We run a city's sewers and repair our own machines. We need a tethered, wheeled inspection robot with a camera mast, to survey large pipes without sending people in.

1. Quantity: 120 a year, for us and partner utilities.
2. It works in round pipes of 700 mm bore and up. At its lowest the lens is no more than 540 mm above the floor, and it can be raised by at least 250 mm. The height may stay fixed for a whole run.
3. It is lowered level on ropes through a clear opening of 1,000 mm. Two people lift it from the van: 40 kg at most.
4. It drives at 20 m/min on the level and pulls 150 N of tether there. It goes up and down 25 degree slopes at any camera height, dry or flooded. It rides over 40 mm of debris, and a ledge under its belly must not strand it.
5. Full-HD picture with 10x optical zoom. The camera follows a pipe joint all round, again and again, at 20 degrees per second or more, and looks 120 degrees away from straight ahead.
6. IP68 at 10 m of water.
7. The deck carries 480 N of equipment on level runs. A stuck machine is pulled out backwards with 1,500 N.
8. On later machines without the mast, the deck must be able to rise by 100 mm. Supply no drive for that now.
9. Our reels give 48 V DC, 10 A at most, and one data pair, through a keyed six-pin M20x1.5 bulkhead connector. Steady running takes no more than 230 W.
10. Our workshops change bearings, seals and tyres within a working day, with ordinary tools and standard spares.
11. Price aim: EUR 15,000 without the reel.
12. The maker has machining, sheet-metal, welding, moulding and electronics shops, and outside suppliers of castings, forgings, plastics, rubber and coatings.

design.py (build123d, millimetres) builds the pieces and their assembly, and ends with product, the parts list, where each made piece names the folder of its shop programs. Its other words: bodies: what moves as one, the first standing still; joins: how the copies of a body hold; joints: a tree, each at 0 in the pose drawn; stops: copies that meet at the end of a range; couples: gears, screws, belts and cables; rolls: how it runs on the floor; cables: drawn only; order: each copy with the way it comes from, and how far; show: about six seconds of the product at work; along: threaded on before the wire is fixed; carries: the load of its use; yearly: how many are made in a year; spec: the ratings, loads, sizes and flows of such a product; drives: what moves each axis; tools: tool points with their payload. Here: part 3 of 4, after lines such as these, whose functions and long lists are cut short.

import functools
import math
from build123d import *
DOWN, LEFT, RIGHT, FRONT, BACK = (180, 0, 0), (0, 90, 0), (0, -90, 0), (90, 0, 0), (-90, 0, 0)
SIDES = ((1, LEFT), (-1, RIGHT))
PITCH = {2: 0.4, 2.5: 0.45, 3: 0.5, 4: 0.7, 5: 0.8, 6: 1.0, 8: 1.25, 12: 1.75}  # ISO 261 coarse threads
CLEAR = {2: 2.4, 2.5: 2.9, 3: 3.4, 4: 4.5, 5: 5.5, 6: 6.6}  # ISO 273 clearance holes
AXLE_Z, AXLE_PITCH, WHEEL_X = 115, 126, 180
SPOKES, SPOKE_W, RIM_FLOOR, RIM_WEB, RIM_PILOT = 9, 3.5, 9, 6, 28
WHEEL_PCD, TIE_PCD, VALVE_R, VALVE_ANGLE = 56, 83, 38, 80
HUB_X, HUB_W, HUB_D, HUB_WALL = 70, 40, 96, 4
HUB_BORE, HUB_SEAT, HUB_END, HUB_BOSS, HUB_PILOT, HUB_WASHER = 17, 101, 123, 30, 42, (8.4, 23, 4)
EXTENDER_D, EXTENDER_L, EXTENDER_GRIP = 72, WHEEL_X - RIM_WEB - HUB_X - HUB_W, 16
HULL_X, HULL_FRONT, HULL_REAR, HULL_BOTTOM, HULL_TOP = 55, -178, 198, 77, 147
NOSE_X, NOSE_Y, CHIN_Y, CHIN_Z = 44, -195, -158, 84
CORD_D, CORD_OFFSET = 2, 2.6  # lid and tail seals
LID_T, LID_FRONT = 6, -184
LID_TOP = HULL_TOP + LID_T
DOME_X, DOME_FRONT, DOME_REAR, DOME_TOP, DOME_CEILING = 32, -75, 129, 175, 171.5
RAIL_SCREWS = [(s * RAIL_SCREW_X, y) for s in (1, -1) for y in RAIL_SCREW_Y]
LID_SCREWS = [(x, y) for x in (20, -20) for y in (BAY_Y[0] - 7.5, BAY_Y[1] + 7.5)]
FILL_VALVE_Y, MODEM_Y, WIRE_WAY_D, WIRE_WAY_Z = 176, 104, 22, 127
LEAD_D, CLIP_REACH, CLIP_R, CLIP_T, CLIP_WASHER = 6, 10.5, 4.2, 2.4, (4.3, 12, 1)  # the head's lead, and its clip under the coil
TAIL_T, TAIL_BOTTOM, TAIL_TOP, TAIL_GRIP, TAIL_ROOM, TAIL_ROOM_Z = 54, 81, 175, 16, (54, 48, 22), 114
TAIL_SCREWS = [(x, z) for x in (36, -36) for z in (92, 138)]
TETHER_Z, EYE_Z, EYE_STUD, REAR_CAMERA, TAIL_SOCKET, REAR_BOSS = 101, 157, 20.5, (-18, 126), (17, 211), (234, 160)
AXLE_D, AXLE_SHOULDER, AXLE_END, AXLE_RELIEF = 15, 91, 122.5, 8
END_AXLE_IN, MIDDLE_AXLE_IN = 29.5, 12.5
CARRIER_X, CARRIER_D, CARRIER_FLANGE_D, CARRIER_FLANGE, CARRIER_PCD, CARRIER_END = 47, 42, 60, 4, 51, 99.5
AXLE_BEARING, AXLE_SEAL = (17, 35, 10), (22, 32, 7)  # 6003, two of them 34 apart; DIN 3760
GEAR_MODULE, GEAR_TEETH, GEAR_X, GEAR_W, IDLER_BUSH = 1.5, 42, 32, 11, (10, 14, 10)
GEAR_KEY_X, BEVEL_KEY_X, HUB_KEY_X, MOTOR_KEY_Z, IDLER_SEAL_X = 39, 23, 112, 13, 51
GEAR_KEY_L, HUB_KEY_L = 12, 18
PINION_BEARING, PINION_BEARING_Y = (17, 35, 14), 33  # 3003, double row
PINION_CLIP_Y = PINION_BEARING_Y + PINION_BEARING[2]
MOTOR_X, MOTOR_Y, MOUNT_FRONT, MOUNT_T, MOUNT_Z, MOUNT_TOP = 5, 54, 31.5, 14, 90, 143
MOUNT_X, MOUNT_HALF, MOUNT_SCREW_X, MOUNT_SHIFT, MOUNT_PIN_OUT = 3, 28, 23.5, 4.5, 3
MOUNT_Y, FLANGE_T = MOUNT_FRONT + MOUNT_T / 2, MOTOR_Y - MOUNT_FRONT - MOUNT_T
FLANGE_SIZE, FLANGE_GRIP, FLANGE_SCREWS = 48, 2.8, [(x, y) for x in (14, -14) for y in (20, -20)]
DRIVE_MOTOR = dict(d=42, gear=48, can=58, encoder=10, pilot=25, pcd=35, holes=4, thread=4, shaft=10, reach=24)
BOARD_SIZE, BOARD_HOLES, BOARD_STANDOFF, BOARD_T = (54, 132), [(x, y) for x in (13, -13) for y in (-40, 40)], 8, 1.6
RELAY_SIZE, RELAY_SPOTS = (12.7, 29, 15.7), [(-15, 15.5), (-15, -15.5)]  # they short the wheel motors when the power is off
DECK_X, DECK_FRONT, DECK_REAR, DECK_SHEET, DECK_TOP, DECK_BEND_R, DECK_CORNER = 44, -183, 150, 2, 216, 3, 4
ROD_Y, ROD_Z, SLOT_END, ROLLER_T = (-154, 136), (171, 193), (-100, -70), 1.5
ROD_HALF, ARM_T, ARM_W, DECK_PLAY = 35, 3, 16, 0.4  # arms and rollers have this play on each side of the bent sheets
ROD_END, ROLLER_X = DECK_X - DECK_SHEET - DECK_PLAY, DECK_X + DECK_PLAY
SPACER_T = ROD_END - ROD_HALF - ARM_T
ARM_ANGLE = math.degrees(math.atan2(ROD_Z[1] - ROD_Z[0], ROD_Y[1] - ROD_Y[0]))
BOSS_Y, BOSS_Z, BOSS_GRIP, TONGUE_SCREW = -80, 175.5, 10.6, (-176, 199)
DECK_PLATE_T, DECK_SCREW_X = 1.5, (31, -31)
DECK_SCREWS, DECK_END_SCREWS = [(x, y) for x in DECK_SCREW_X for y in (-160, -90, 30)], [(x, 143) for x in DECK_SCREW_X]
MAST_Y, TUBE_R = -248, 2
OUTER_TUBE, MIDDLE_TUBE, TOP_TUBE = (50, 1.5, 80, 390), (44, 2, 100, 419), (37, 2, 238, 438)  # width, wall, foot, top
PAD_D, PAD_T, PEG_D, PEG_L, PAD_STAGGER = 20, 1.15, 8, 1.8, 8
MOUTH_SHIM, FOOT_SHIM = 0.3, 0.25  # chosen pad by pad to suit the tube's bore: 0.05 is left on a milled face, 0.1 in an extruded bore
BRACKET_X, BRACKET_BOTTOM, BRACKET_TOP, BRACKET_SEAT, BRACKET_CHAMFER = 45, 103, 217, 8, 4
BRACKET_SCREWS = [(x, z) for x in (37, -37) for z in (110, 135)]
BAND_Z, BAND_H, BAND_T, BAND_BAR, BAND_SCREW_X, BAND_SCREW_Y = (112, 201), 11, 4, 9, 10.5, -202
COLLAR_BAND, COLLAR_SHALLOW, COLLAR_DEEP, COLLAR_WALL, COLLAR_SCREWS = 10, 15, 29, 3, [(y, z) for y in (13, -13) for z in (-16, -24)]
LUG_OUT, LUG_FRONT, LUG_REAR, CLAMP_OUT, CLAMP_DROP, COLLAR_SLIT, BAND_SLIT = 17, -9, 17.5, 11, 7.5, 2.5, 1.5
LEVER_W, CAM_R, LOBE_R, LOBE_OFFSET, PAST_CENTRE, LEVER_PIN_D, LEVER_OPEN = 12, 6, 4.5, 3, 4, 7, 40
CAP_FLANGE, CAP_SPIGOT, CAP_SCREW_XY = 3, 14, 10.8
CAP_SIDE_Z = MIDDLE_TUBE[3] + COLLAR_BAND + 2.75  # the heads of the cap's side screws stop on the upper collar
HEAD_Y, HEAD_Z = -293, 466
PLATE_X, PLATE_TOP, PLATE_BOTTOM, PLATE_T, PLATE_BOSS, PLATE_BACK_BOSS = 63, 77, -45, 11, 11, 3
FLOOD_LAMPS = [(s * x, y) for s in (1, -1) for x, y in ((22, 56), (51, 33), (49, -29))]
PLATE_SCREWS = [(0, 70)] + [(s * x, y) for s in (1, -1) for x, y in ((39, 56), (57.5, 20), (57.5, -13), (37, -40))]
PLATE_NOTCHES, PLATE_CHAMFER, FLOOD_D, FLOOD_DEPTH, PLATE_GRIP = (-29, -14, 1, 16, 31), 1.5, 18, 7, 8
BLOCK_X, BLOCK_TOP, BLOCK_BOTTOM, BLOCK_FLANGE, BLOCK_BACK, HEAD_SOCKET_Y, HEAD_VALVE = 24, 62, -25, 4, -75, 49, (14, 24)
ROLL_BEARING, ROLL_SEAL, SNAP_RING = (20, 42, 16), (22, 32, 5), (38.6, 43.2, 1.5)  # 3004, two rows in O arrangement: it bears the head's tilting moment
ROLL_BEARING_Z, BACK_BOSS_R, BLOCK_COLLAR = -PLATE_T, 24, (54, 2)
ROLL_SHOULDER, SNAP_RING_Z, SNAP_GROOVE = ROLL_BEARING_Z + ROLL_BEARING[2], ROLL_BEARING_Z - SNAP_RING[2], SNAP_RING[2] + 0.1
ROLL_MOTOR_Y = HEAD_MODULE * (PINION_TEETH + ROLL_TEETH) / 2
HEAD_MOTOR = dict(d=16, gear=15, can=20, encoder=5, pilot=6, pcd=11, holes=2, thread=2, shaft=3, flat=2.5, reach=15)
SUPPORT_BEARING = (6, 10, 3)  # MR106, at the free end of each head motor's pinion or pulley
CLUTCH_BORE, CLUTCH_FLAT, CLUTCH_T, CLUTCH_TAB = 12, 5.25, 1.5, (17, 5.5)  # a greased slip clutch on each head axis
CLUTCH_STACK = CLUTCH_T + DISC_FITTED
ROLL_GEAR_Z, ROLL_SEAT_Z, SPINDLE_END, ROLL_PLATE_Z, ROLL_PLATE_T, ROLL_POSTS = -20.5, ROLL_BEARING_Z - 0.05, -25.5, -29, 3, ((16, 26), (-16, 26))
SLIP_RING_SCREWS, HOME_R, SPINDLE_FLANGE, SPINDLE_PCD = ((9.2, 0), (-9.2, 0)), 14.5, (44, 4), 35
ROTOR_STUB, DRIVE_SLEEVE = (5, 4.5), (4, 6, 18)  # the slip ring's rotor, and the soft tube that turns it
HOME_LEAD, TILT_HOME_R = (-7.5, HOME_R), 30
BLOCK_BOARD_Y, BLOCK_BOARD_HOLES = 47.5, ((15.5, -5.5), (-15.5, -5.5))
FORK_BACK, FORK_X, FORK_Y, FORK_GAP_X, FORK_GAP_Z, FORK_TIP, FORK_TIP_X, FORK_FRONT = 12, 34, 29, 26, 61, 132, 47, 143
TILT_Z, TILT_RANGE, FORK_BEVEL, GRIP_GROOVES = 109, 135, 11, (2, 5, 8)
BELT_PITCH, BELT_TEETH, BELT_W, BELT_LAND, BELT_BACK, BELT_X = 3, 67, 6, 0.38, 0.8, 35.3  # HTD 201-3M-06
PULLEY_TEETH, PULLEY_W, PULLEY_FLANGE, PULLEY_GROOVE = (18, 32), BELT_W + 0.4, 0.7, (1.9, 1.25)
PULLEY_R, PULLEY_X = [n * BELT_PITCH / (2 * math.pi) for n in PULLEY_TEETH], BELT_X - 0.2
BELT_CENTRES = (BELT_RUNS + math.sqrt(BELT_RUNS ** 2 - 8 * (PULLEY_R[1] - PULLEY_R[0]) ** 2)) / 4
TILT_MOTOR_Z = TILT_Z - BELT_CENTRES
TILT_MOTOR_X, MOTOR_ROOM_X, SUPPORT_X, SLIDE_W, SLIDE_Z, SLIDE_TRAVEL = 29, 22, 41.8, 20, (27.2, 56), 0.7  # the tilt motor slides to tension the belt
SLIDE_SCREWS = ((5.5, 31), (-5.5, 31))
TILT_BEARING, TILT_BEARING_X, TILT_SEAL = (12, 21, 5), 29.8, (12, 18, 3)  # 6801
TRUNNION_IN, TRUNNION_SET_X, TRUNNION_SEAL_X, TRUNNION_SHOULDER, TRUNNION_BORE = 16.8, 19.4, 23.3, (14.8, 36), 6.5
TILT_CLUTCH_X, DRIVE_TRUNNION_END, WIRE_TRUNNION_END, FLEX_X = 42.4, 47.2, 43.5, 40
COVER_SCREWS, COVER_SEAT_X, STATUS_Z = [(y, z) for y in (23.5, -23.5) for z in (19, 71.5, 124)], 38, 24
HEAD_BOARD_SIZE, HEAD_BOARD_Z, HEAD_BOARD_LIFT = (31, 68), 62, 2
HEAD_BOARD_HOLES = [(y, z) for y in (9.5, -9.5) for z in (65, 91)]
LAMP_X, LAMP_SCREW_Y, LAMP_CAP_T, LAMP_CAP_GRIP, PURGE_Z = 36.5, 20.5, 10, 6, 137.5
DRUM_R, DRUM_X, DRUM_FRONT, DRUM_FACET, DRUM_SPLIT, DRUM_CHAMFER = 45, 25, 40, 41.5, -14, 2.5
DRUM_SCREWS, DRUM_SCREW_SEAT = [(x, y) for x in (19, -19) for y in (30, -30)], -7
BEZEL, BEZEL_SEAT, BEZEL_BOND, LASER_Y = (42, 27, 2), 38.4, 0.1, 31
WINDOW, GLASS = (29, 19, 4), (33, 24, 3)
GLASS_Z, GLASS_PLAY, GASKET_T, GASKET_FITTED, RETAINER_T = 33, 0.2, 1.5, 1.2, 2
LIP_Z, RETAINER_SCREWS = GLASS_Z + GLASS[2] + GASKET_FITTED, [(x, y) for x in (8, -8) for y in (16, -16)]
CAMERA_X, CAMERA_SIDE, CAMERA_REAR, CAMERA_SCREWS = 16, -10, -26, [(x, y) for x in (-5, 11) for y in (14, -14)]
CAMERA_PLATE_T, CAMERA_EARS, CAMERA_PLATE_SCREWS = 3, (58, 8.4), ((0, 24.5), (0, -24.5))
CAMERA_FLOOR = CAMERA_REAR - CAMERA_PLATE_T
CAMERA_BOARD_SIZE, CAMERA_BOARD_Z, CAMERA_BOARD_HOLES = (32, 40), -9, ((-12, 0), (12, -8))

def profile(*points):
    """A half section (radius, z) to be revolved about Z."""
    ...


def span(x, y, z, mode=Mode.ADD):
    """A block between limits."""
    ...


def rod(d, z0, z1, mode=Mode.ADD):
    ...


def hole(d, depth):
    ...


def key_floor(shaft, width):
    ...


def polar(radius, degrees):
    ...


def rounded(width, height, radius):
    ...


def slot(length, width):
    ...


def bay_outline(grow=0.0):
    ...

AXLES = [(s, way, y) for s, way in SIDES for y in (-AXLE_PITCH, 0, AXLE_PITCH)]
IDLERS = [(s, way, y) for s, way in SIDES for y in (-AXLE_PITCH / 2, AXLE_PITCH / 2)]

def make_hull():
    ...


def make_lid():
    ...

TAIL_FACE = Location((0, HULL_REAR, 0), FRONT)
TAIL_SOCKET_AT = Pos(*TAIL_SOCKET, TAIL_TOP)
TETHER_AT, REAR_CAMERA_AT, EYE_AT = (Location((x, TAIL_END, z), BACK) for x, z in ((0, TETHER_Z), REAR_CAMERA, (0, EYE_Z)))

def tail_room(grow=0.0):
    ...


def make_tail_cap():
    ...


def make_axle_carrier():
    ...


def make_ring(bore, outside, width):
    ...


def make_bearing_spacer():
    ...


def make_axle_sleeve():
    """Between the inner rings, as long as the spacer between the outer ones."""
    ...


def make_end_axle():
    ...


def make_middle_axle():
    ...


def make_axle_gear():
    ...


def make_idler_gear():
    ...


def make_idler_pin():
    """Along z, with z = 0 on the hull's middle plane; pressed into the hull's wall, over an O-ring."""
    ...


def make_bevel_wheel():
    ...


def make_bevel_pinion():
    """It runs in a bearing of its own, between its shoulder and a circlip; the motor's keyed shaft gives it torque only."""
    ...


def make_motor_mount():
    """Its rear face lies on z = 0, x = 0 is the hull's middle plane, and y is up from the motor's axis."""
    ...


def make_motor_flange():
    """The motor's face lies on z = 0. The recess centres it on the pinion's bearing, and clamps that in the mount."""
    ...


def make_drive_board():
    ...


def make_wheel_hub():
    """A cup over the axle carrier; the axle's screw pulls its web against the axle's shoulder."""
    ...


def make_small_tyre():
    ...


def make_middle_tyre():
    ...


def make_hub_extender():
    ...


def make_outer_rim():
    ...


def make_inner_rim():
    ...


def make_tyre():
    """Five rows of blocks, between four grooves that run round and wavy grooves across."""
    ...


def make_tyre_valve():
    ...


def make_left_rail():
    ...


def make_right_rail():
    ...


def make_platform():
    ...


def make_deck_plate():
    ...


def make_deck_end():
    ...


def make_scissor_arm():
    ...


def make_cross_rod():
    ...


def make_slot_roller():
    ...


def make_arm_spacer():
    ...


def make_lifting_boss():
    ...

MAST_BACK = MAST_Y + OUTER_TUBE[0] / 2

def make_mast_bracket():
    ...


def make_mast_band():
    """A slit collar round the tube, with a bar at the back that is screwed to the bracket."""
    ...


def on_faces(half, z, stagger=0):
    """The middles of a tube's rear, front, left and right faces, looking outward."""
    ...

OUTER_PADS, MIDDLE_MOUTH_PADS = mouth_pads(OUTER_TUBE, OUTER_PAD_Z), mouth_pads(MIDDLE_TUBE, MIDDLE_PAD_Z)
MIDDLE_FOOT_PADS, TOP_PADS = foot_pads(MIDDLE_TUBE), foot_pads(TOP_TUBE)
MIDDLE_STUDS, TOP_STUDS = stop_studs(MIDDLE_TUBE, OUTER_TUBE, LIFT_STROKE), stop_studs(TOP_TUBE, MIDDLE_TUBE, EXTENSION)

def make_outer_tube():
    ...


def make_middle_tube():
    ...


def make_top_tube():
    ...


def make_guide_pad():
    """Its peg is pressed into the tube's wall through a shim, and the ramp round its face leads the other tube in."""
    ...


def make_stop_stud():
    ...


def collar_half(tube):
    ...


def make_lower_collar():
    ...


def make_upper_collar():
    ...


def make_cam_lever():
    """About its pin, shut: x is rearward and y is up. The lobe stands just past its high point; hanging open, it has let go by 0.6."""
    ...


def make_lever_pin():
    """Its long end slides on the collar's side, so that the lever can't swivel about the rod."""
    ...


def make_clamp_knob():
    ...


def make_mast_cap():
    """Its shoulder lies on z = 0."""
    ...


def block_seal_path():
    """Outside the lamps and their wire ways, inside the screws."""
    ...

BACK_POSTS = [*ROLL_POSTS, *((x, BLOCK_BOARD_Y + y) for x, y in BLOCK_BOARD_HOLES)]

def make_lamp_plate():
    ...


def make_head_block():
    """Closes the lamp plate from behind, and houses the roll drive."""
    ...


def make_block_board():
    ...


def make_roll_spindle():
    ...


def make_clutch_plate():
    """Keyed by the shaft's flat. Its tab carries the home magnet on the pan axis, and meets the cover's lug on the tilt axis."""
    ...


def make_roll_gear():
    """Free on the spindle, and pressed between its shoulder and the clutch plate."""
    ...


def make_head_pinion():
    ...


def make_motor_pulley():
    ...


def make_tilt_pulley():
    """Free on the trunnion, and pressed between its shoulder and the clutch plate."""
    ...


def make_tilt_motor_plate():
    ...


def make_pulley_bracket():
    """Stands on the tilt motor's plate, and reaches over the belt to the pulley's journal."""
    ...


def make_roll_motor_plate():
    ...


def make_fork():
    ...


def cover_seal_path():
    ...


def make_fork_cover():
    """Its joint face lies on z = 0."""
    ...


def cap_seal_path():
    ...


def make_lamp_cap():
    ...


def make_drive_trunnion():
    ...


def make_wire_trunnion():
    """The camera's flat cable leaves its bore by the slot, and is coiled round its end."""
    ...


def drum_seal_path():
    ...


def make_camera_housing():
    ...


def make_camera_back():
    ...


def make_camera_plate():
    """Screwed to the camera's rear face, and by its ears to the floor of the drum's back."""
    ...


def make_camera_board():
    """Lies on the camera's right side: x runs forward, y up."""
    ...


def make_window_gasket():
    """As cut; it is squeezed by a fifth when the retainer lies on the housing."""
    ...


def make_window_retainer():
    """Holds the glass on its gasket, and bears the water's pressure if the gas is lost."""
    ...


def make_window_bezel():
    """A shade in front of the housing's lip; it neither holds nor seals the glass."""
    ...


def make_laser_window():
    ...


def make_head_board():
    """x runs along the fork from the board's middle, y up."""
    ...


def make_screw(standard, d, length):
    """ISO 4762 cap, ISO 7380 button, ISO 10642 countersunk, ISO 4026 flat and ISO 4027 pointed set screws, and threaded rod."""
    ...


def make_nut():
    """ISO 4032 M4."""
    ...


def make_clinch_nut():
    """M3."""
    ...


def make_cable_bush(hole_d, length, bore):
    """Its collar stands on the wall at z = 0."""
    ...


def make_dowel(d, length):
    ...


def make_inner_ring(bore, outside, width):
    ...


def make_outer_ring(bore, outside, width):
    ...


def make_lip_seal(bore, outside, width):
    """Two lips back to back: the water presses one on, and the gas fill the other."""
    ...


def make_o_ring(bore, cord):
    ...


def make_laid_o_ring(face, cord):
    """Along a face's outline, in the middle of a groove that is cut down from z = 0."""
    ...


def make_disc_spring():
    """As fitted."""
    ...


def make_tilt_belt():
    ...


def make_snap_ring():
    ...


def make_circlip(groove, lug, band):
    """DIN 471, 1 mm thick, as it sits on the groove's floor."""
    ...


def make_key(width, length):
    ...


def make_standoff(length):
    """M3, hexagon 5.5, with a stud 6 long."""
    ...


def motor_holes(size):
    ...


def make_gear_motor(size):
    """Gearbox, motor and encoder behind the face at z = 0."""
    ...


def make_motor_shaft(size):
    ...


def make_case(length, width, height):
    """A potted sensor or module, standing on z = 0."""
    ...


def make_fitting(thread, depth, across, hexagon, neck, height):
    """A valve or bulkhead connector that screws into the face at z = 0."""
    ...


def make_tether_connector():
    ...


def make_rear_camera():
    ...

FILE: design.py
def make_socket():
    with BuildPart() as socket:
        with BuildSketch():
            RegularPolygon(9.5, 6, major_radius=False)
        extrude(amount=4)
        rod(16, -15, 0)
        rod(12, -5, 4, Mode.SUBTRACT)
        rod(8.2, -19, 2)
    return socket.part


def make_angled_plug():
    """Its lead leaves toward +y."""
    with BuildPart() as plug:
        revolve(profile((4.2, 0), (6, 0), (6, 8.5), (7.5, 8.5), (7.5, 17), (6, 17), (6, 28), (4, 30), (0, 30), (0, 7), (4.2, 7)), Axis.Z)
        with Locations(Location((0, 0, 24), BACK)):
            Cone(5.5, 4.5, 28, align=(Align.CENTER, Align.CENTER, Align.MIN))
            rod(6.4, 16, 28, Mode.SUBTRACT)
    return plug.part


def make_lead_clip():
    """A P-clip on z = 0, with its screw on the origin and the lead along y."""
    with BuildPart() as clip:
        with BuildSketch(Plane.XZ):
            with Locations((-4.5, 0)):
                Rectangle(CLIP_REACH + 4.5, CLIP_T, align=(Align.MIN, Align.MIN))
            with Locations((CLIP_REACH, CLIP_R)):
                Circle(CLIP_R)
                Circle(3, mode=Mode.SUBTRACT)
        extrude(amount=4.75, both=True)
        rod(4.3, 0, CLIP_T, Mode.SUBTRACT)
    return clip.part


def make_towing_eye():
    """DIN 580 M12."""
    with BuildPart() as eye:
        rod(12, -EYE_STUD, 0)
        rod(30, 0, 10)
        with Locations(Location((0, 0, 26.5), LEFT)):
            Torus(21, 6)
    return eye.part


def make_flood_lamp():
    with BuildPart() as lamp:
        revolve(profile((0, 0), (FLOOD_D / 2 - 0.05, 0), (FLOOD_D / 2 - 0.05, FLOOD_DEPTH), (7.4, FLOOD_DEPTH), (7.4, FLOOD_DEPTH + 1), (6.6, FLOOD_DEPTH + 1), (2.6, 3), (0, 3)), Axis.Z)
        with Locations((0, 0, 3)):
            Sphere(2.2)
    return lamp.part


def make_main_lamp():
    with BuildPart() as lamp:
        extrude(Rot(0, 0, 90) * slot(29.3, 15.3), amount=5.4)
        with Locations((0, 6.8, 3.4), (0, -6.8, 3.4)):
            Cone(2.4, 6.2, 4, mode=Mode.SUBTRACT)
            rod(3.6, -2, -0.8)
    return lamp.part


def make_lamp_glass():
    with BuildPart() as glass:
        extrude(Rot(0, 0, 90) * slot(29.3, 15.3), amount=2)
    return glass.part


def make_window_glass():
    with BuildPart() as glass:
        extrude(rounded(*GLASS[:2], 6.1), amount=GLASS[2])
    return glass.part


def make_zoom_camera():
    """In the drum's coordinates. It is mounted by its rear face, and carries its board on the right."""
    with BuildPart() as camera:
        extrude(Pos(0, 0, 8) * rounded(2 * CAMERA_X, 34, 4), amount=20.5)
        extrude(Pos((CAMERA_X + CAMERA_SIDE) / 2, 0, CAMERA_REAR) * rounded(CAMERA_X - CAMERA_SIDE, 42, 3), amount=8 - CAMERA_REAR)
        rod(20, 28.5, 32.5)
        with Locations((0, 0, 32.5)):
            hole(17, 1.5)
        with Locations([Location((x, y, CAMERA_REAR), DOWN) for x, y in CAMERA_SCREWS]):
            hole(3, 8)
        with Locations([Location((CAMERA_SIDE, y, CAMERA_BOARD_Z + z), RIGHT) for z, y in CAMERA_BOARD_HOLES]):
            hole(2, 5.5)
    return camera.part


def make_slip_ring():
    """The flange's face lies on z = 0."""
    with BuildPart() as stator:
        rod(23.5, -2, 0)
        rod(12.5, -20, 0)
        rod(8, -4, 0, Mode.SUBTRACT)
        with Locations(SLIP_RING_SCREWS):
            hole(CLEAR[2.5], 2)
    return stator.part


def make_slip_ring_rotor():
    """Its stub stands out of the flange at z = 0."""
    with BuildPart() as rotor:
        rod(7.9, -3.8, 0)
        rod(ROTOR_STUB[0], 0, ROTOR_STUB[1])
        rod(3.4, -3.8, ROTOR_STUB[1], Mode.SUBTRACT)
    return rotor.part


def make_drive_sleeve():
    """As fitted, with one end stretched over the rotor's stub."""
    (bore, outside, length), grip = DRIVE_SLEEVE, ROTOR_STUB[1] - 0.5
    wide, bulge = ROTOR_STUB[0] / 2 - 0.1, ROTOR_STUB[0] / 2 + 0.8
    with BuildPart() as sleeve:
        revolve(profile((wide, 0), (bulge, 0), (bulge, grip), (outside / 2, grip + 1.5), (outside / 2, length), (bore / 2, length), (bore / 2, grip + 1.5), (wide, grip)), Axis.Z)
    return sleeve.part


def make_status_lamp():
    with BuildPart() as lamp:
        rod(5, -4, 0)
        rod(7, 0, 1)
        fillet(lamp.edges().group_by(Axis.Z)[-1], 0.7)
    return lamp.part


def make_purge_screw():
    with BuildPart() as screw:
        rod(4, -5, 0)
        rod(7.5, 0, 2.5)
        chamfer(screw.edges().group_by(Axis.Z)[-1], 0.6)
        span((-4, 4), (-0.5, 0.5), (1.2, 2.5), Mode.SUBTRACT)
    return screw.part


# Where the pieces stand

WHEEL_TEETH_TURNED = {(-1, -AXLE_PITCH): 12, (-1, AXLE_PITCH): -4}
CARRIER_AT = [Location((0, y, AXLE_Z), way) for s, way, y in AXLES]  # left front, middle, rear, then the right side
AXLE_AT = [place * Rot(0, 0, WHEEL_TEETH_TURNED.get((s, y), 0) * 360 / GEAR_TEETH) for place, (s, way, y) in zip(CARRIER_AT, AXLES)]
END_AT = [place for place, (s, way, y) in zip(AXLE_AT, AXLES) if y]
MIDDLE_AT = [place for place, (s, way, y) in zip(AXLE_AT, AXLES) if not y]
RIM_AT = [place * Pos(0, 0, WHEEL_X) for place in END_AT]
IDLER_AT = [Location((0, y, AXLE_Z), way) for s, way, y in IDLERS]
DRIVE_AT = [Rot(0, 0, turn) for turn in (0, 180)]  # the left motor lies ahead of the middle axles, the right one behind
MOTOR_AT = [place * Location((MOTOR_X, -MOTOR_Y, AXLE_Z), BACK) for place in DRIVE_AT]
MOUNT_AT = [place * Location((0, -MOUNT_FRONT - MOUNT_T, AXLE_Z), FRONT) for place in DRIVE_AT]
TAIL_PLUG_AT = TAIL_SOCKET_AT * Rot(0, 0, 200)
CLIP_AT = Pos(DECK_X, *TONGUE_SCREW) * Plane.YZ.location * Rot(0, 0, 180)
BOSS_AT = [Location((s * DECK_X, *spot), way) for spot in ((BOSS_Y, BOSS_Z), REAR_BOSS) for s, way in SIDES]
ROD_AT = [(y, z) for y in ROD_Y for z in ROD_Z]
DECK_MIDDLE = (sum(ROD_Y) / 2, sum(ROD_Z) / 2)
MAST, HEAD = Pos(0, MAST_Y, 0), Location((0, HEAD_Y, HEAD_Z), FRONT)
DRUM, HEAD_SOCKET_AT = HEAD * Pos(0, 0, TILT_Z), HEAD * Location((0, HEAD_SOCKET_Y, BLOCK_BACK), DOWN)
MOUTH_PADS = [MAST * place * Pos(0, 0, -MOUTH_SHIM) for place in OUTER_PADS + MIDDLE_MOUTH_PADS]
FOOT_PADS = [MAST * place * Pos(0, 0, -FOOT_SHIM) for place in MIDDLE_FOOT_PADS + TOP_PADS]
COLLARS = [(OUTER_TUBE, 1), (MIDDLE_TUBE, -1)]
LEVER_XYZ = [(s * (collar_half(tube) + CLAMP_OUT), MAST_Y + LUG_REAR + LOBE_R + LOBE_OFFSET, tube[3] + COLLAR_BAND - CLAMP_DROP) for tube, s in COLLARS]
LEVER_AT = [Pos(spot) * Plane.YZ.location for spot in LEVER_XYZ]
COVER_AT = [HEAD * Plane((s * FORK_X, 0, FORK_BACK), x_dir=(0, 0, 1), z_dir=(s, 0, 0)).location for s in (1, -1)]
CHEEK_AT = [HEAD * Location((0, 0, FORK_FRONT), (0, 0, turn)) for turn in (0, 180)]
TRUNNION_AT = [DRUM * Rot(LEFT) * Rot(0, 0, 180), DRUM * Rot(RIGHT)]
HEAD_MOTOR_AT = [HEAD * Pos(0, ROLL_MOTOR_Y, ROLL_PLATE_Z), HEAD * Plane.YZ.offset(TILT_MOTOR_X).location * Pos(0, TILT_MOTOR_Z)]
SUPPORT_AT = [HEAD * Pos(0, ROLL_MOTOR_Y, -PLATE_T - PLATE_BACK_BOSS), HEAD_MOTOR_AT[1] * Pos(0, 0, SUPPORT_X - TILT_MOTOR_X)]
CLUTCH_AT = [HEAD * Location((0, 0, ROLL_GEAR_Z), DOWN) * Rot(0, 0, -90), TRUNNION_AT[0] * Pos(0, 0, TILT_CLUTCH_X)]
BLOCK_BOARD_AT = HEAD * Location((0, BLOCK_BOARD_Y, ROLL_PLATE_Z + ROLL_PLATE_T), (0, 180, 0))
HEAD_BOARD_AT = COVER_AT[1] * Pos(HEAD_BOARD_Z - FORK_BACK, 0, HEAD_BOARD_LIFT)
CAMERA_BOARD_AT = DRUM * Location((CAMERA_SIDE, 0, CAMERA_BOARD_Z), RIGHT)
SQUARE = [(x, y) for x in (1, -1) for y in (1, -1)]


def ring_of(place, diameter, count, start, z):
    return [place * Pos(*polar(diameter / 2, start + 360 * k / count), z) for k in range(count)]


def key_at(place, shaft, width, z):
    return place * Location((key_floor(shaft, width), 0, z), LEFT)


SCREWS = {
    "Carrier screw": ("ISO4762", 4, 10), "Motor screw": ("ISO4762", 4, 10), "Mount screw": ("ISO4762", 4, 60), "Flange screw": ("ISO4762", 3, 14),
    "Board screw": ("ISO7380", 3, 6), "Rail screw": ("ISO4762", 4, 16), "Lid screw": ("ISO4762", 4, 12), "Tail screw": ("ISO4762", 5, 25),
    "Axle screw": ("ISO4762", 8, 25), "Extender screw": ("ISO4762", 6, 25), "Wheel screw": ("ISO4762", 6, 25), "Rim screw": ("ISO4762", 5, 14),
    "Roller screw": ("ISO7380", 5, 12), "Deck screw": ("ISO7380", 3, 5), "Deck end screw": ("ISO7380", 3, 8), "Boss screw": ("ISO4762", 4, 16), "Tongue screw": ("ISO7380", 4, 12),
    "Bracket screw": ("ISO4762", 5, 20), "Band screw": ("ISO4762", 5, 20), "Band clamp screw": ("ISO4762", 4, 12), "Collar set screw": ("ISO4026", 3, 4),
    "Clamp rod": ("ROD", 4, 45), "Cap screw": ("ISO4762", 4, 20), "Top tube screw": ("ISO4762", 3, 10), "Lamp plate screw": ("ISO4762", 3, 12),
    "Spindle screw": ("ISO10642", 3, 10), "Head motor screw": ("ISO4762", 2, 6), "Roll plate screw": ("ISO7380", 3, 8), "Slip ring screw": ("ISO4762", 2.5, 5),
    "Cover screw": ("ISO4762", 3, 10), "Lamp cap screw": ("ISO4762", 3, 12), "Head board screw": ("ISO4762", 2.5, 8), "Camera screw": ("ISO10642", 3, 10),
    "Camera plate screw": ("ISO4762", 2.5, 8), "Camera board screw": ("ISO4762", 2, 6), "Retainer screw": ("ISO4762", 2, 6),
    "Drum screw": ("ISO4762", 3, 12), "Slide screw": ("ISO4762", 3, 20), "Trunnion screw": ("ISO4027", 4, 8), "Block board screw": ("ISO7380", 3, 6)}

if __name__ == "__main__":
    screw = {name: make_screw(*size) for name, size in SCREWS.items()}
    carrier, bearing_spacer, axle_sleeve, end_axle, middle_axle = make_axle_carrier(), make_bearing_spacer(), make_axle_sleeve(), make_end_axle(), make_middle_axle()
    axle_inner, axle_outer, axle_seal, carrier_o_ring = make_inner_ring(*AXLE_BEARING), make_outer_ring(*AXLE_BEARING), make_lip_seal(*AXLE_SEAL), make_o_ring(39.6, 1.5)
    axle_gear, idler_gear, idler_pin, idler_bush = make_axle_gear(), make_idler_gear(), make_idler_pin(), make_ring(IDLER_BUSH[0], IDLER_BUSH[1] + 0.03, IDLER_BUSH[2])
    gear_key, hub_key, motor_key = make_key(5, GEAR_KEY_L), make_key(5, HUB_KEY_L), make_key(3, 16)

    circlip_15, circlip_12, circlip_10 = make_circlip(14.3, 3.6, 2.2), make_circlip(11.5, 3.3, 1.8), make_circlip(9.6, 3.3, 1.8)
    bevel_wheel, bevel_pinion, mount, flange, mount_pin = make_bevel_wheel(), make_bevel_pinion(), make_motor_mount(), make_motor_flange(), make_dowel(4, 10)
    pinion_inner, pinion_outer, circlip_17 = make_inner_ring(*PINION_BEARING), make_outer_ring(*PINION_BEARING), make_circlip(16.2, 3.8, 2.3)
    drive_motor, drive_shaft, head_motor, head_shaft = make_gear_motor(DRIVE_MOTOR), make_motor_shaft(DRIVE_MOTOR), make_gear_motor(HEAD_MOTOR), make_motor_shaft(HEAD_MOTOR)
    board_standoff, roll_standoff, socket, plug = make_standoff(BOARD_STANDOFF), make_standoff(-PLATE_T - ROLL_PLATE_Z - ROLL_PLATE_T), make_socket(), make_angled_plug()
    hub, small_tyre, middle_tyre, extender, axle_washer = make_wheel_hub(), make_small_tyre(), make_middle_tyre(), make_hub_extender(), make_ring(*HUB_WASHER)
    outer_rim, inner_rim, tyre, tyre_valve = make_outer_rim(), make_inner_rim(), make_tyre(), make_tyre_valve()
    arm, cross_rod, arm_spacer, roller, boss = make_scissor_arm(), make_cross_rod(), make_arm_spacer(), make_slot_roller(), make_lifting_boss()
    boss_nut, deck_nut, idler_o_ring, stop_stud = make_nut(), make_clinch_nut(), make_o_ring(9.5, 1.5), make_stop_stud()
    band, pad, fill_valve = make_mast_band(), make_guide_pad(), make_fitting(8, LID_T, 12, 4, 9, 18)
    mouth_shim, foot_shim = (make_ring(PEG_D + 0.2, PAD_D, t) for t in (MOUTH_SHIM, FOOT_SHIM))
    lever, lever_pin, knob = make_cam_lever(), make_lever_pin(), make_clamp_knob()
    flood_lamp, clutch_plate, disc_spring, trunnion_o_ring = make_flood_lamp(), make_clutch_plate(), make_disc_spring(), make_o_ring(10.4, 1)
    support_inner, support_outer, home_magnet, home_switch = make_inner_ring(*SUPPORT_BEARING), make_outer_ring(*SUPPORT_BEARING), make_dowel(3, 2), make_case(4, 3, 3)
    tilt_inner, tilt_outer = make_inner_ring(*TILT_BEARING), make_outer_ring(*TILT_BEARING)
    tilt_seal, cover, cover_seal, status_lamp, purge_screw = make_lip_seal(*TILT_SEAL), make_fork_cover(), make_laid_o_ring(cover_seal_path(), 1.5), make_status_lamp(), make_purge_screw()
    lamp_cap, cap_seal, main_lamp, lamp_glass = make_lamp_cap(), make_laid_o_ring(cap_seal_path(), 1), make_main_lamp(), make_lamp_glass()
    board_spacer, laser, laser_window, stop_relay = make_ring(2.7, 5, HEAD_BOARD_LIFT), make_dowel(6, 18), make_laser_window(), make_case(*RELAY_SIZE)
    assembly = Compound(children=[
        Pos() * make_hull(),  # Hull-1
        Pos() * make_lid(),  # Lid-1
        Pos(0, 0, HULL_TOP) * make_laid_o_ring(bay_outline(CORD_OFFSET), CORD_D),  # Lid seal-1
        *[Pos(x, y, LID_TOP) * screw["Lid screw"] for x, y in LID_SCREWS],  # Lid screw
        Pos(0, FILL_VALVE_Y, LID_TOP) * fill_valve,  # Fill valve-1
        *[place * socket for place in (TAIL_PLUG_AT, HEAD_SOCKET_AT)],  # Lead socket
        *[place * Pos(0, 0, -4.5) * plug for place in (TAIL_PLUG_AT, HEAD_SOCKET_AT)],  # Lead plug
        CLIP_AT * make_ring(*CLIP_WASHER),  # Clip washer-1
        CLIP_AT * Pos(0, 0, CLIP_WASHER[2]) * make_lead_clip(),  # Lead clip-1
        Location((0, MODEM_Y, DOME_CEILING), DOWN) * make_case(48, 40, 14),  # Tether modem-1
        Pos() * make_tail_cap(),  # Tail cap-1
        TAIL_FACE * make_laid_o_ring(tail_room(CORD_OFFSET), CORD_D),  # Tail O-ring-1
        *[Location((x, HULL_REAR + TAIL_GRIP, z), BACK) * screw["Tail screw"] for x, z in TAIL_SCREWS],  # Tail screw
        TETHER_AT * make_tether_connector(),  # Tether connector-1
        REAR_CAMERA_AT * make_rear_camera(),  # Rear camera-1
        EYE_AT * make_towing_eye(),  # Towing eye-1
        *[place * Pos(0, 0, CARRIER_X) * carrier for place in CARRIER_AT],  # Axle carrier
        *[place * Pos(0, 0, CARRIER_X + 3.5) * carrier_o_ring for place in CARRIER_AT],  # Carrier O-ring
        *[spot * screw["Carrier screw"] for place in CARRIER_AT for spot in ring_of(place, CARRIER_PCD, 4, 45, HULL_X + CARRIER_FLANGE)],  # Carrier screw
        *[place * Location((0, 0, AXLE_SHOULDER + AXLE_SEAL[2]), DOWN) * axle_seal for place in CARRIER_AT],  # Axle seal
        *[place * Pos(0, 0, z) * axle_outer for place in CARRIER_AT for z in (AXLE_SHOULDER - AXLE_BEARING[2], CARRIER_X)],  # Axle bearing outer ring
        *[place * Pos(0, 0, z) * axle_inner for place in CARRIER_AT for z in (AXLE_SHOULDER - AXLE_BEARING[2], CARRIER_X)],  # Axle bearing inner ring
        *[place * Pos(0, 0, CARRIER_X + AXLE_BEARING[2]) * bearing_spacer for place in CARRIER_AT],  # Bearing spacer
        *[place * Pos(0, 0, CARRIER_X + AXLE_BEARING[2]) * axle_sleeve for place in CARRIER_AT],  # Axle sleeve
        *[place * end_axle for place in END_AT],  # End axle
        *[place * middle_axle for place in MIDDLE_AT],  # Middle axle
        *[place * Pos(0, 0, GEAR_X) * axle_gear for place in AXLE_AT],  # Axle gear
        *[key_at(place, AXLE_D, 5, GEAR_KEY_X) * gear_key for place in AXLE_AT],  # Gear key
        *[key_at(place, AXLE_D, 5, BEVEL_KEY_X) * gear_key for place in MIDDLE_AT],  # Gear key
        *[key_at(place, HUB_BORE, 5, HUB_KEY_X) * hub_key for place in AXLE_AT],  # Hub key
        *[place * Pos(0, 0, (END_AXLE_IN if y else MIDDLE_AXLE_IN) + 1.5) * circlip_15 for place, (s, way, y) in zip(AXLE_AT, AXLES)],  # Circlip 15
        *[place * idler_pin for place in IDLER_AT],  # Idler pin
        *[place * Pos(0, 0, IDLER_SEAL_X) * idler_o_ring for place in IDLER_AT],  # Idler O-ring
        *[place * Location((0, 0, GEAR_X), (0, 0, 90)) * idler_gear for place in IDLER_AT],  # Idler gear
        *[place * Pos(0, 0, GEAR_X + 0.5) * idler_bush for place in IDLER_AT],  # Idler bush
        *[place * Pos(0, 0, GEAR_X - 1.1) * circlip_10 for place in IDLER_AT],  # Circlip 10
        *[place * Location((0, 0, MOTOR_X), DOWN) * bevel_wheel for place in MIDDLE_AT],  # Bevel wheel
        *[place * Pos(0, 0, MOTOR_Y) * bevel_pinion for place in MOTOR_AT],  # Bevel pinion
        *[place * Pos(0, 0, MOTOR_Y - PINION_CLIP_Y) * pinion_outer for place in MOTOR_AT],  # Pinion bearing outer ring
        *[place * Pos(0, 0, MOTOR_Y - PINION_CLIP_Y) * pinion_inner for place in MOTOR_AT],  # Pinion bearing inner ring
        *[place * Pos(0, 0, MOTOR_Y - PINION_CLIP_Y - 1) * circlip_17 for place in MOTOR_AT],  # Circlip 17
        *[key_at(place, DRIVE_MOTOR["shaft"], 3, MOTOR_KEY_Z) * motor_key for place in MOTOR_AT],  # Motor key
        *[place * drive_motor for place in MOTOR_AT],  # Drive motor
        *[place * drive_shaft for place in MOTOR_AT],  # Drive motor shaft
        *[place * mount for place in MOUNT_AT],  # Motor mount
        *[place * Pos(MOUNT_X, -MOUNT_Y, MOUNT_Z + MOUNT_PIN_OUT - 10) * mount_pin for place in DRIVE_AT],  # Mount pin
        *[place * flange for place in MOTOR_AT],  # Motor flange
        *[place * Location((x, y, 0), DOWN) * screw["Flange screw"] for place in MOTOR_AT for x, y in FLANGE_SCREWS],  # Flange screw
        *[place * Pos(x, y, FLANGE_GRIP) * screw["Motor screw"] for place in MOTOR_AT for x, y in motor_holes(DRIVE_MOTOR)],  # Motor screw
        *[place * Pos(MOUNT_X + s * MOUNT_SCREW_X, -MOUNT_Y, MOUNT_TOP) * screw["Mount screw"] for place in DRIVE_AT for s in (1, -1)],  # Mount screw
        *[Pos(x, y, MOUNT_TOP) * board_standoff for x, y in BOARD_HOLES],  # Board standoff
        Pos(0, 0, MOUNT_TOP + BOARD_STANDOFF) * make_drive_board(),  # Drive board-1
        *[Pos(x, y, MOUNT_TOP + BOARD_STANDOFF + BOARD_T) * stop_relay for x, y in RELAY_SPOTS],  # Stop relay
        *[Pos(x, y, MOUNT_TOP + BOARD_STANDOFF + BOARD_T) * screw["Board screw"] for x, y in BOARD_HOLES],  # Board screw
        *[place * Pos(0, 0, HUB_X) * hub for place in AXLE_AT],  # Wheel hub
        *[place * Pos(0, 0, HUB_X) * small_tyre for place in END_AT],  # Small tyre
        *[place * Pos(0, 0, HUB_X) * middle_tyre for place in MIDDLE_AT],  # Middle tyre
        *[place * Pos(0, 0, HUB_END) * axle_washer for place in AXLE_AT],  # Axle washer
        *[place * Pos(0, 0, HUB_END + HUB_WASHER[2]) * screw["Axle screw"] for place in AXLE_AT],  # Axle screw
        *[place * Pos(0, 0, HUB_X + HUB_W) * extender for place in END_AT],  # Hub extender
        *[spot * screw["Extender screw"] for place in END_AT for spot in ring_of(place, WHEEL_PCD, 3, 60, HUB_X + HUB_W + EXTENDER_GRIP)],  # Extender screw
        *[place * outer_rim for place in RIM_AT],  # Outer rim
        *[place * Rot(DOWN) * inner_rim for place in RIM_AT],  # Inner rim
        *[place * Rot(0, 0, VALVE_ANGLE) * Rot(180 * (s > 0), 0, 0) * tyre for place, s in zip(RIM_AT, (1, 1, -1, -1))],  # Tyre
        *[place * Rot(0, 0, VALVE_ANGLE) * Pos(VALVE_R, 0, 0) * tyre_valve for place in RIM_AT],  # Tyre valve
        *[spot * screw["Wheel screw"] for place in RIM_AT for spot in ring_of(place, WHEEL_PCD, 3, 0, RIM_FLOOR)],  # Wheel screw
        *[spot * Rot(DOWN) * screw["Rim screw"] for place in RIM_AT for spot in ring_of(place, TIE_PCD, 3, 360 / SPOKES, -RIM_WEB)],  # Rim screw
        Pos() * make_left_rail(),  # Left rail-1
        Pos() * make_right_rail(),  # Right rail-1
        *[Pos(x, y, LID_TOP + DECK_SHEET) * screw["Rail screw"] for x, y in RAIL_SCREWS],  # Rail screw
        *[place * boss for place in BOSS_AT],  # Lifting boss
        *[place * Pos(0, 0, BOSS_GRIP) * screw["Boss screw"] for place in BOSS_AT],  # Boss screw
        *[Pos(s * (DECK_X - DECK_SHEET - 1.6) - 1.6, BOSS_Y, BOSS_Z) * Plane.YZ.location * boss_nut for s in (1, -1)],  # Boss nut
        *[Location((0, y, z), LEFT) * cross_rod for y, z in ROD_AT + [DECK_MIDDLE]],  # Cross rod
        *[Pos(s * (ROD_HALF + k * SPACER_T + ARM_T / 2) - ARM_T / 2, *DECK_MIDDLE) * Plane.YZ.location * Rot(0, 0, ARM_ANGLE * (1 - 2 * k)) * arm for s in (1, -1) for k in (0, 1)],  # Scissor arm
        *[Location((s * (ROD_HALF + ARM_T * (k in (0, 3))), y, z), way) * arm_spacer for s, way in SIDES for k, (y, z) in enumerate(ROD_AT)],  # Arm spacer
        *[Location((s * ROLLER_X, y, z), way) * roller for s, way in SIDES for y, z in ROD_AT],  # Slot roller
        *[Location((s * (ROLLER_X + ROLLER_T), y, z), way) * screw["Roller screw"] for s, way in SIDES for y, z in ROD_AT],  # Roller screw
        Pos() * make_platform(),  # Platform-1
        Pos(0, 0, DECK_TOP) * make_deck_plate(),  # Deck plate-1
        Pos() * make_deck_end(),  # Deck end-1
        *[Pos(x, y, DECK_TOP + DECK_PLATE_T) * screw["Deck screw"] for x, y in DECK_SCREWS],  # Deck screw
        *[Location((x, y, DECK_TOP - DECK_SHEET), DOWN) * deck_nut for x, y in DECK_SCREWS],  # Deck nut
        *[Pos(x, y, DECK_TOP + DECK_PLATE_T) * screw["Deck end screw"] for x, y in DECK_END_SCREWS],  # Deck end screw
        Pos() * make_mast_bracket(),  # Mast bracket-1
        *[Location((s * (DECK_X + (CLIP_WASHER[2] + CLIP_T) * (s > 0)), *TONGUE_SCREW), way) * screw["Tongue screw"] for s, way in SIDES],  # Tongue screw
        *[Location((x, NOSE_Y - BRACKET_SEAT, z), FRONT) * screw["Bracket screw"] for x, z in BRACKET_SCREWS],  # Bracket screw
        *[MAST * Pos(0, 0, z) * band for z in BAND_Z],  # Mast band
        *[Location((s * BAND_SCREW_X, BAND_SCREW_Y, z + BAND_H / 2), BACK) * screw["Band screw"] for z in BAND_Z for s in (1, -1)],  # Band screw
        *[Location((OUTER_TUBE[0] / 2 + BAND_T, MAST_BACK + BAND_BAR / 2, z + BAND_H / 2), LEFT) * screw["Band clamp screw"] for z in BAND_Z],  # Band clamp screw
        MAST * make_outer_tube(),  # Outer tube-1
        MAST * make_middle_tube(),  # Middle tube-1
        MAST * make_top_tube(),  # Top tube-1
        *[place * pad for place in MOUTH_PADS + FOOT_PADS],  # Guide pad
        *[place * mouth_shim for place in MOUTH_PADS],  # Mouth shim
        *[place * foot_shim for place in FOOT_PADS],  # Foot shim
        *[MAST * place * stop_stud for place in MIDDLE_STUDS + TOP_STUDS],  # Stop stud
        MAST * Pos(0, 0, OUTER_TUBE[3] + COLLAR_BAND) * make_lower_collar(),  # Lower collar-1
        MAST * Pos(0, 0, MIDDLE_TUBE[3] + COLLAR_BAND) * make_upper_collar(),  # Upper collar-1
        *[MAST * Location((-s * (collar_half(tube) - 0.4), y, tube[3] + COLLAR_BAND + z), RIGHT if s > 0 else LEFT) * screw["Collar set screw"] for tube, s in COLLARS for y, z in COLLAR_SCREWS],  # Collar set screw
        *[place * lever for place in LEVER_AT],  # Cam lever
        *[place * Rot(180 * (s < 0), 0, 0) * lever_pin for place, (tube, s) in zip(LEVER_AT, COLLARS)],  # Lever pin
        *[Location((x, y + 2.5, z), BACK) * screw["Clamp rod"] for x, y, z in LEVER_XYZ],  # Clamp rod
        *[Location((x, MAST_Y + LUG_FRONT, z), FRONT) * knob for x, y, z in LEVER_XYZ],  # Clamp knob
        MAST * Pos(0, 0, TOP_TUBE[3]) * make_mast_cap(),  # Mast cap-1
        *[MAST * place * screw["Top tube screw"] for k, place in enumerate(on_faces(TOP_TUBE[0] / 2, CAP_SIDE_Z)) if k != 1],  # Top tube screw
        *[MAST * Location((x * CAP_SCREW_XY, y * CAP_SCREW_XY, TOP_TUBE[3] - CAP_SPIGOT + 3), DOWN) * screw["Cap screw"] for x, y in SQUARE],  # Cap screw
        HEAD * make_head_block(),  # Head block-1
        HEAD * Location((*HEAD_VALVE, BLOCK_BACK), DOWN) * fill_valve,  # Fill valve-2
        HEAD * Pos(0, 0, -PLATE_T) * make_laid_o_ring(block_seal_path(), 1),  # Block seal-1
        HEAD * make_lamp_plate(),  # Lamp plate-1
        *[HEAD * Pos(x, y, PLATE_GRIP - PLATE_T) * screw["Lamp plate screw"] for x, y in PLATE_SCREWS],  # Lamp plate screw
        *[HEAD * Pos(x, y, 0.5 - PLATE_T) * flood_lamp for x, y in FLOOD_LAMPS],  # Flood lamp
        HEAD * Location((0, 0, PLATE_BOSS), DOWN) * make_lip_seal(*ROLL_SEAL),  # Roll seal-1
        HEAD * Pos(0, 0, ROLL_BEARING_Z) * make_outer_ring(*ROLL_BEARING),  # Roll bearing outer ring-1
        HEAD * Pos(0, 0, ROLL_BEARING_Z) * make_inner_ring(*ROLL_BEARING),  # Roll bearing inner ring-1
        HEAD * Pos(0, 0, SNAP_RING_Z) * make_snap_ring(),  # Snap ring-1
        HEAD * make_roll_spindle(),  # Roll spindle-1
        HEAD * Pos(0, 0, FORK_BACK + SPINDLE_FLANGE[1] + 0.57) * make_o_ring(17.5, 1.5),  # Spindle O-ring-1
        *[spot * Rot(DOWN) * screw["Spindle screw"] for spot in ring_of(HEAD, SPINDLE_PCD, 4, 45, FORK_BACK)],  # Spindle screw
        HEAD * Pos(0, 0, ROLL_GEAR_Z) * make_roll_gear(),  # Roll gear-1
        *[place * clutch_plate for place in CLUTCH_AT],  # Clutch plate
        *[place * Pos(0, 0, CLUTCH_T) * disc_spring for place in CLUTCH_AT],  # Clutch spring
        *[place * Pos(0, 0, CLUTCH_STACK) * circlip_12 for place in CLUTCH_AT],  # Circlip 12
        CLUTCH_AT[0] * Pos(HOME_R - 0.5, 0, 0) * home_magnet,  # Home magnet-1
        DRUM * Location((-DRUM_X, 0, -TILT_HOME_R), LEFT) * home_magnet,  # Home magnet-2
        HEAD * Pos(0, HOME_R, ROLL_PLATE_Z + ROLL_PLATE_T) * home_switch,  # Home switch-1
        DRUM * Location((-FORK_GAP_X - 1, 0, -TILT_HOME_R), RIGHT) * home_switch,  # Home switch-2
        *[HEAD * Location((x, y, -PLATE_T), DOWN) * roll_standoff for x, y in BACK_POSTS],  # Roll standoff
        BLOCK_BOARD_AT * make_block_board(),  # Block board-1
        *[BLOCK_BOARD_AT * Pos(x, y, BOARD_T) * screw["Block board screw"] for x, y in BLOCK_BOARD_HOLES],  # Block board screw
        HEAD * Pos(0, 0, ROLL_PLATE_Z) * make_roll_motor_plate(),  # Roll motor plate-1
        HEAD * Location((*HOME_LEAD, ROLL_PLATE_Z), DOWN) * make_cable_bush(4, ROLL_PLATE_T, 1.5),  # Lead bush-1
        *[HEAD * Location((x, y, ROLL_PLATE_Z), DOWN) * screw["Roll plate screw"] for x, y in ROLL_POSTS],  # Roll plate screw
        HEAD * Pos(0, 0, ROLL_PLATE_Z) * make_slip_ring(),  # Slip ring stator-1
        HEAD * Pos(0, 0, ROLL_PLATE_Z) * make_slip_ring_rotor(),  # Slip ring rotor-1
        HEAD * Pos(0, 0, ROLL_PLATE_Z + 0.5) * make_drive_sleeve(),  # Drive sleeve-1
        *[HEAD * Location((x, y, ROLL_PLATE_Z - 2), DOWN) * screw["Slip ring screw"] for x, y in SLIP_RING_SCREWS],  # Slip ring screw
        *[place * head_motor for place in HEAD_MOTOR_AT],  # Head motor
        *[place * Rot(0, 0, -90) * head_shaft for place in HEAD_MOTOR_AT],  # Head motor shaft
        *[place * Pos(x, y, ROLL_PLATE_T) * screw["Head motor screw"] for place in HEAD_MOTOR_AT for x, y in motor_holes(HEAD_MOTOR)],  # Head motor screw
        HEAD * Location((0, ROLL_MOTOR_Y, ROLL_GEAR_Z), (0, 0, -90)) * make_head_pinion(),  # Head pinion-1
        HEAD * Location((PULLEY_X - PULLEY_FLANGE, 0, TILT_MOTOR_Z), LEFT) * make_motor_pulley(),  # Motor pulley-1
        *[place * support_outer for place in SUPPORT_AT],  # Support bearing outer ring
        *[place * support_inner for place in SUPPORT_AT],  # Support bearing inner ring
        HEAD * make_fork(),  # Fork-1
        HEAD_MOTOR_AT[1] * make_tilt_motor_plate(),  # Tilt motor plate-1
        HEAD_MOTOR_AT[1] * Pos(0, 0, ROLL_PLATE_T) * make_pulley_bracket(),  # Pulley bracket-1
        *[HEAD * Location((SUPPORT_X, y, z), LEFT) * screw["Slide screw"] for y, z in SLIDE_SCREWS],  # Slide screw
        TRUNNION_AT[0] * Pos(-BELT_CENTRES, 0, BELT_X) * make_tilt_belt(),  # Tilt belt-1
        *[place * Pos(0, 0, TILT_BEARING_X - TILT_SEAL[2]) * tilt_seal for place in TRUNNION_AT],  # Tilt seal
        *[place * Pos(0, 0, TILT_BEARING_X) * tilt_outer for place in TRUNNION_AT],  # Tilt bearing outer ring
        *[place * Pos(0, 0, TILT_BEARING_X) * tilt_inner for place in TRUNNION_AT],  # Tilt bearing inner ring
        TRUNNION_AT[0] * make_drive_trunnion(),  # Drive trunnion-1
        TRUNNION_AT[1] * make_wire_trunnion(),  # Wire trunnion-1
        *[place * Pos(0, 0, TRUNNION_SEAL_X) * trunnion_o_ring for place in TRUNNION_AT],  # Trunnion O-ring
        *[DRUM * Location((s * TRUNNION_SET_X, 13, 0), BACK) * screw["Trunnion screw"] for s in (1, -1)],  # Trunnion screw
        TRUNNION_AT[0] * Pos(0, 0, PULLEY_X) * make_tilt_pulley(),  # Tilt pulley-1
        HEAD_BOARD_AT * make_head_board(),  # Head board-1
        *[HEAD_BOARD_AT * Pos(z - HEAD_BOARD_Z, y, -HEAD_BOARD_LIFT) * board_spacer for y, z in HEAD_BOARD_HOLES],  # Head board spacer
        *[HEAD_BOARD_AT * Pos(z - HEAD_BOARD_Z, y, BOARD_T) * screw["Head board screw"] for y, z in HEAD_BOARD_HOLES],  # Head board screw
        *[place * Rot(DOWN) * cover_seal for place in COVER_AT],  # Cover seal
        *[place * cover for place in COVER_AT],  # Fork cover
        *[place * Pos(z - FORK_BACK, y, COVER_SEAT_X - FORK_X) * screw["Cover screw"] for place in COVER_AT for y, z in COVER_SCREWS],  # Cover screw
        *[place * Pos(STATUS_Z - FORK_BACK, 0, FORK_TIP_X - FORK_X) * status_lamp for place in COVER_AT],  # Status lamp
        *[HEAD * Location((s * FORK_TIP_X, 0, PURGE_Z), way) * purge_screw for s, way in SIDES],  # Purge screw
        *[place * Rot(DOWN) * cap_seal for place in CHEEK_AT],  # Cap seal
        *[place * lamp_cap for place in CHEEK_AT],  # Lamp cap
        *[place * Pos(LAMP_X, 0, LAMP_CAP_T - 8.9) * main_lamp for place in CHEEK_AT],  # Main lamp
        *[place * Pos(LAMP_X, 0, LAMP_CAP_T - 3.5) * lamp_glass for place in CHEEK_AT],  # Lamp glass
        *[place * Pos(LAMP_X, s * LAMP_SCREW_Y, LAMP_CAP_GRIP) * screw["Lamp cap screw"] for place in CHEEK_AT for s in (1, -1)],  # Lamp cap screw
        DRUM * make_camera_housing(),  # Camera housing-1
        DRUM * make_camera_back(),  # Camera back-1
        DRUM * Pos(0, 0, DRUM_SPLIT) * make_laid_o_ring(drum_seal_path(), 1.5),  # Drum seal-1
        *[DRUM * Pos(x, y, DRUM_SCREW_SEAT) * screw["Drum screw"] for x, y in DRUM_SCREWS],  # Drum screw
        DRUM * make_zoom_camera(),  # Zoom camera-1
        DRUM * Pos(0, 0, CAMERA_FLOOR) * make_camera_plate(),  # Camera plate-1
        *[DRUM * Location((x, y, CAMERA_FLOOR), DOWN) * screw["Camera screw"] for x, y in CAMERA_SCREWS],  # Camera screw
        *[DRUM * Pos(x, y, CAMERA_REAR) * screw["Camera plate screw"] for x, y in CAMERA_PLATE_SCREWS],  # Camera plate screw
        CAMERA_BOARD_AT * make_camera_board(),  # Camera board-1

        *[CAMERA_BOARD_AT * Pos(x, y, BOARD_T) * screw["Camera board screw"] for x, y in CAMERA_BOARD_HOLES],  # Camera board screw
        DRUM * Pos(0, 0, LIP_Z - (GASKET_T + GASKET_FITTED) / 2) * make_window_gasket(),  # Window gasket-1
        DRUM * Pos(0, 0, GLASS_Z) * make_window_glass(),  # Window glass-1
        DRUM * Pos(0, 0, GLASS_Z - RETAINER_T) * make_window_retainer(),  # Window retainer-1
        *[DRUM * Location((x, y, GLASS_Z - RETAINER_T), DOWN) * screw["Retainer screw"] for x, y in RETAINER_SCREWS],  # Retainer screw
        DRUM * Pos(0, 0, BEZEL_SEAT + BEZEL_BOND) * make_window_bezel(),  # Window bezel-1
        *[DRUM * Pos(0, s * LASER_Y, 4) * laser for s in (1, -1)],  # Laser
        *[DRUM * Rot(s * 45, 0, 0) * Pos(0, 0, DRUM_FACET) * laser_window for s in (1, -1)],  # Laser window
    ])

ALU, STAINLESS, TURNING_STAINLESS, BRASS = "aluminium 6061-T6", "stainless steel 304", "stainless steel 303", "brass C360"
SILVER, BLACK = "aluminium", "black paint"
MADE = {
    (ALU, SILVER): ["Hull", "Lid", "Motor mount", "Motor flange", "Bearing spacer", "Axle sleeve", "Wheel hub", "Hub extender", "Deck end", "Mast bracket", "Cam lever", "Clamp knob",
                    "Mast cap", "Pulley bracket", "Lamp plate", "Head block", "Fork", "Lamp cap", "Camera housing", "Camera back", "Outer rim"],
    (ALU, BLACK): ["Inner rim"],
    (ALU, "#17181a anodised"): ["Mast band", "Lower collar", "Upper collar", "Window bezel"],
    (ALU, "#a9adae paint"): ["Fork cover"],
    ("aluminium 6063-T6", SILVER): ["Outer tube", "Middle tube", "Top tube"],
    ("aluminium 5052-H32", "#555c60 paint"): ["Deck plate"],
    ("aluminium 5052-H32", SILVER): ["Roll motor plate", "Tilt motor plate", "Camera plate"],
    (STAINLESS, "stainless steel"): ["Left rail", "Right rail", "Platform", "Scissor arm", "Clutch plate", "Window retainer"],
    (TURNING_STAINLESS, "stainless steel"): ["Tail cap", "Axle carrier", "Idler pin", "Cross rod", "Slot roller", "Lifting boss", "Stop stud", "Lever pin",
                                             "Roll spindle", "Drive trunnion", "Wire trunnion"],
    ("stainless steel 420", "stainless steel"): ["End axle", "Middle axle"],
    ("case-hardening steel 16MnCr5", "blackened steel"): ["Axle gear", "Idler gear"],
    (BRASS, "brass"): ["Roll gear", "Head pinion", "Motor pulley", "Tilt pulley"],
    ("acetal (POM)", "black plastic"): ["Arm spacer", "Guide pad"],
    ("rubber NR", "black rubber"): ["Small tyre", "Middle tyre"],
    ("rubber EPDM", "black rubber"): ["Window gasket"],
    ("acrylic", "#5d6672 plastic"): ["Laser window"],
    ("FR4", "green"): ["Drive board", "Block board", "Head board", "Camera board"]}


def thread(male, d, start, end, pitch=None):
    return {"male": male, "d": d, "pitch": pitch or PITCH[d], "from": list(start), "to": list(end)}


def stud(d, length, pitch=None):
    return thread(True, d, (0, 0, 0), (0, 0, -length), pitch)


def bought(name, material, finish, grams=None, **more):
    return {"bought": name, "material": material, "finish": finish, **({"grams": grams} if grams else {}), **more}


def gear_motor(piece, name, size, grams):
    holes = [thread(False, size["thread"], (x, y, 0), (x, y, -2 * size["thread"] - 1)) for x, y in motor_holes(size)]
    return {piece: bought(name, "steel", "grey zinc steel", grams, threads=holes), f"{piece} shaft": bought(name, "steel C45", "steel")}


def bearing(piece, number):
    return {f"{piece} {ring} ring": {"bought": f"BEARING {number}"} for ring in ("inner", "outer")}


def laid_o_ring(face, cord):
    return bought(f"O-ring {face.outer_wire().length / math.pi - cord:.0f} x {cord:g}", "rubber NBR", "black rubber")


def standoff(length):
    return bought(f"hexagon standoff M3 x {length}, male and female", "brass", "nickel", threads=[stud(3, 6), thread(False, 3, (0, 0, length), (0, 0, length - 6))])


def unlisted_bearing(piece, name):
    return {f"{piece} {ring} ring": bought(name, "steel 100Cr6", "steel") for ring in ("inner", "outer")}


TYRE_NAME, SLIP_NAME = "pneumatic tyre 9x3.50-4 with inner tube and bent valve", "capsule slip ring 12.5 mm, 12 ways, 2 A, for HD video"
PIECES = {
    **{name: {"folder": name.lower().replace(" ", "_"), "material": material, "finish": finish} for (material, finish), names in MADE.items() for name in names},
    **{name: {"bought": f"{standard} M{d}x{length} with thread lock", "material": "stainless steel 304", "finish": "stainless steel"} for name, (standard, d, length) in SCREWS.items()},
    **gear_motor("Drive motor", "planetary gear motor 42 mm, 48 V, 73 W, 150:1, 70 rpm, 6.5 N m, Hall encoder, suppressed", DRIVE_MOTOR, 820),
    **gear_motor("Head motor", "planetary gear motor 16 mm, 12 V, 1 W, 370:1, 11 rpm, 0.5 N m, Hall encoder, suppressed", HEAD_MOTOR, 42),
    **bearing("Axle bearing", 6003), **bearing("Tilt bearing", 6801),
    **unlisted_bearing("Roll bearing", "double-row angular-contact ball bearing 3004, 20 x 42 x 16, sealed, C0 9.6 kN"),
    **unlisted_bearing("Pinion bearing", "double-row angular-contact ball bearing 3003, 17 x 35 x 14, sealed"),
    **unlisted_bearing("Support bearing", "miniature ball bearing MR106, 6 x 10 x 3, shielded"),
    "Tilt belt": bought("toothed belt HTD 201-3M-06", "rubber CR", "black rubber"),
    "Clutch spring": bought("disc spring DIN 2093 C25, 25 x 12.2 x 0.7, free height 1.6", "spring steel 51CrV4", "blackened steel"),
    "Bevel wheel": bought("stock bevel gear, module 2, 30 teeth, hardened, bore 15 with keyway", "hardened steel C45", "blackened steel"),
    "Bevel pinion": bought("stock bevel gear, module 2, 15 teeth, hardened, bore 10 with keyway, hub finished to 17 k6 with circlip groove", "hardened steel C45", "blackened steel"),
    "Idler bush": bought("sintered bush 10 x 14 x 10", "sintered bronze", "bronze"),
    **{name: bought("rotary shaft seal {} x {} x {}, a lip each way, 3 bar".format(*size), "rubber NBR", "black rubber")
       for name, size in (("Axle seal", AXLE_SEAL), ("Roll seal", ROLL_SEAL), ("Tilt seal", TILT_SEAL))},
    "Lid seal": laid_o_ring(bay_outline(CORD_OFFSET), CORD_D), "Block seal": laid_o_ring(block_seal_path(), 1), "Cover seal": laid_o_ring(cover_seal_path(), 1.5),
    "Cap seal": laid_o_ring(cap_seal_path(), 1), "Drum seal": laid_o_ring(drum_seal_path(), 1.5), "Tail O-ring": laid_o_ring(tail_room(CORD_OFFSET), CORD_D),
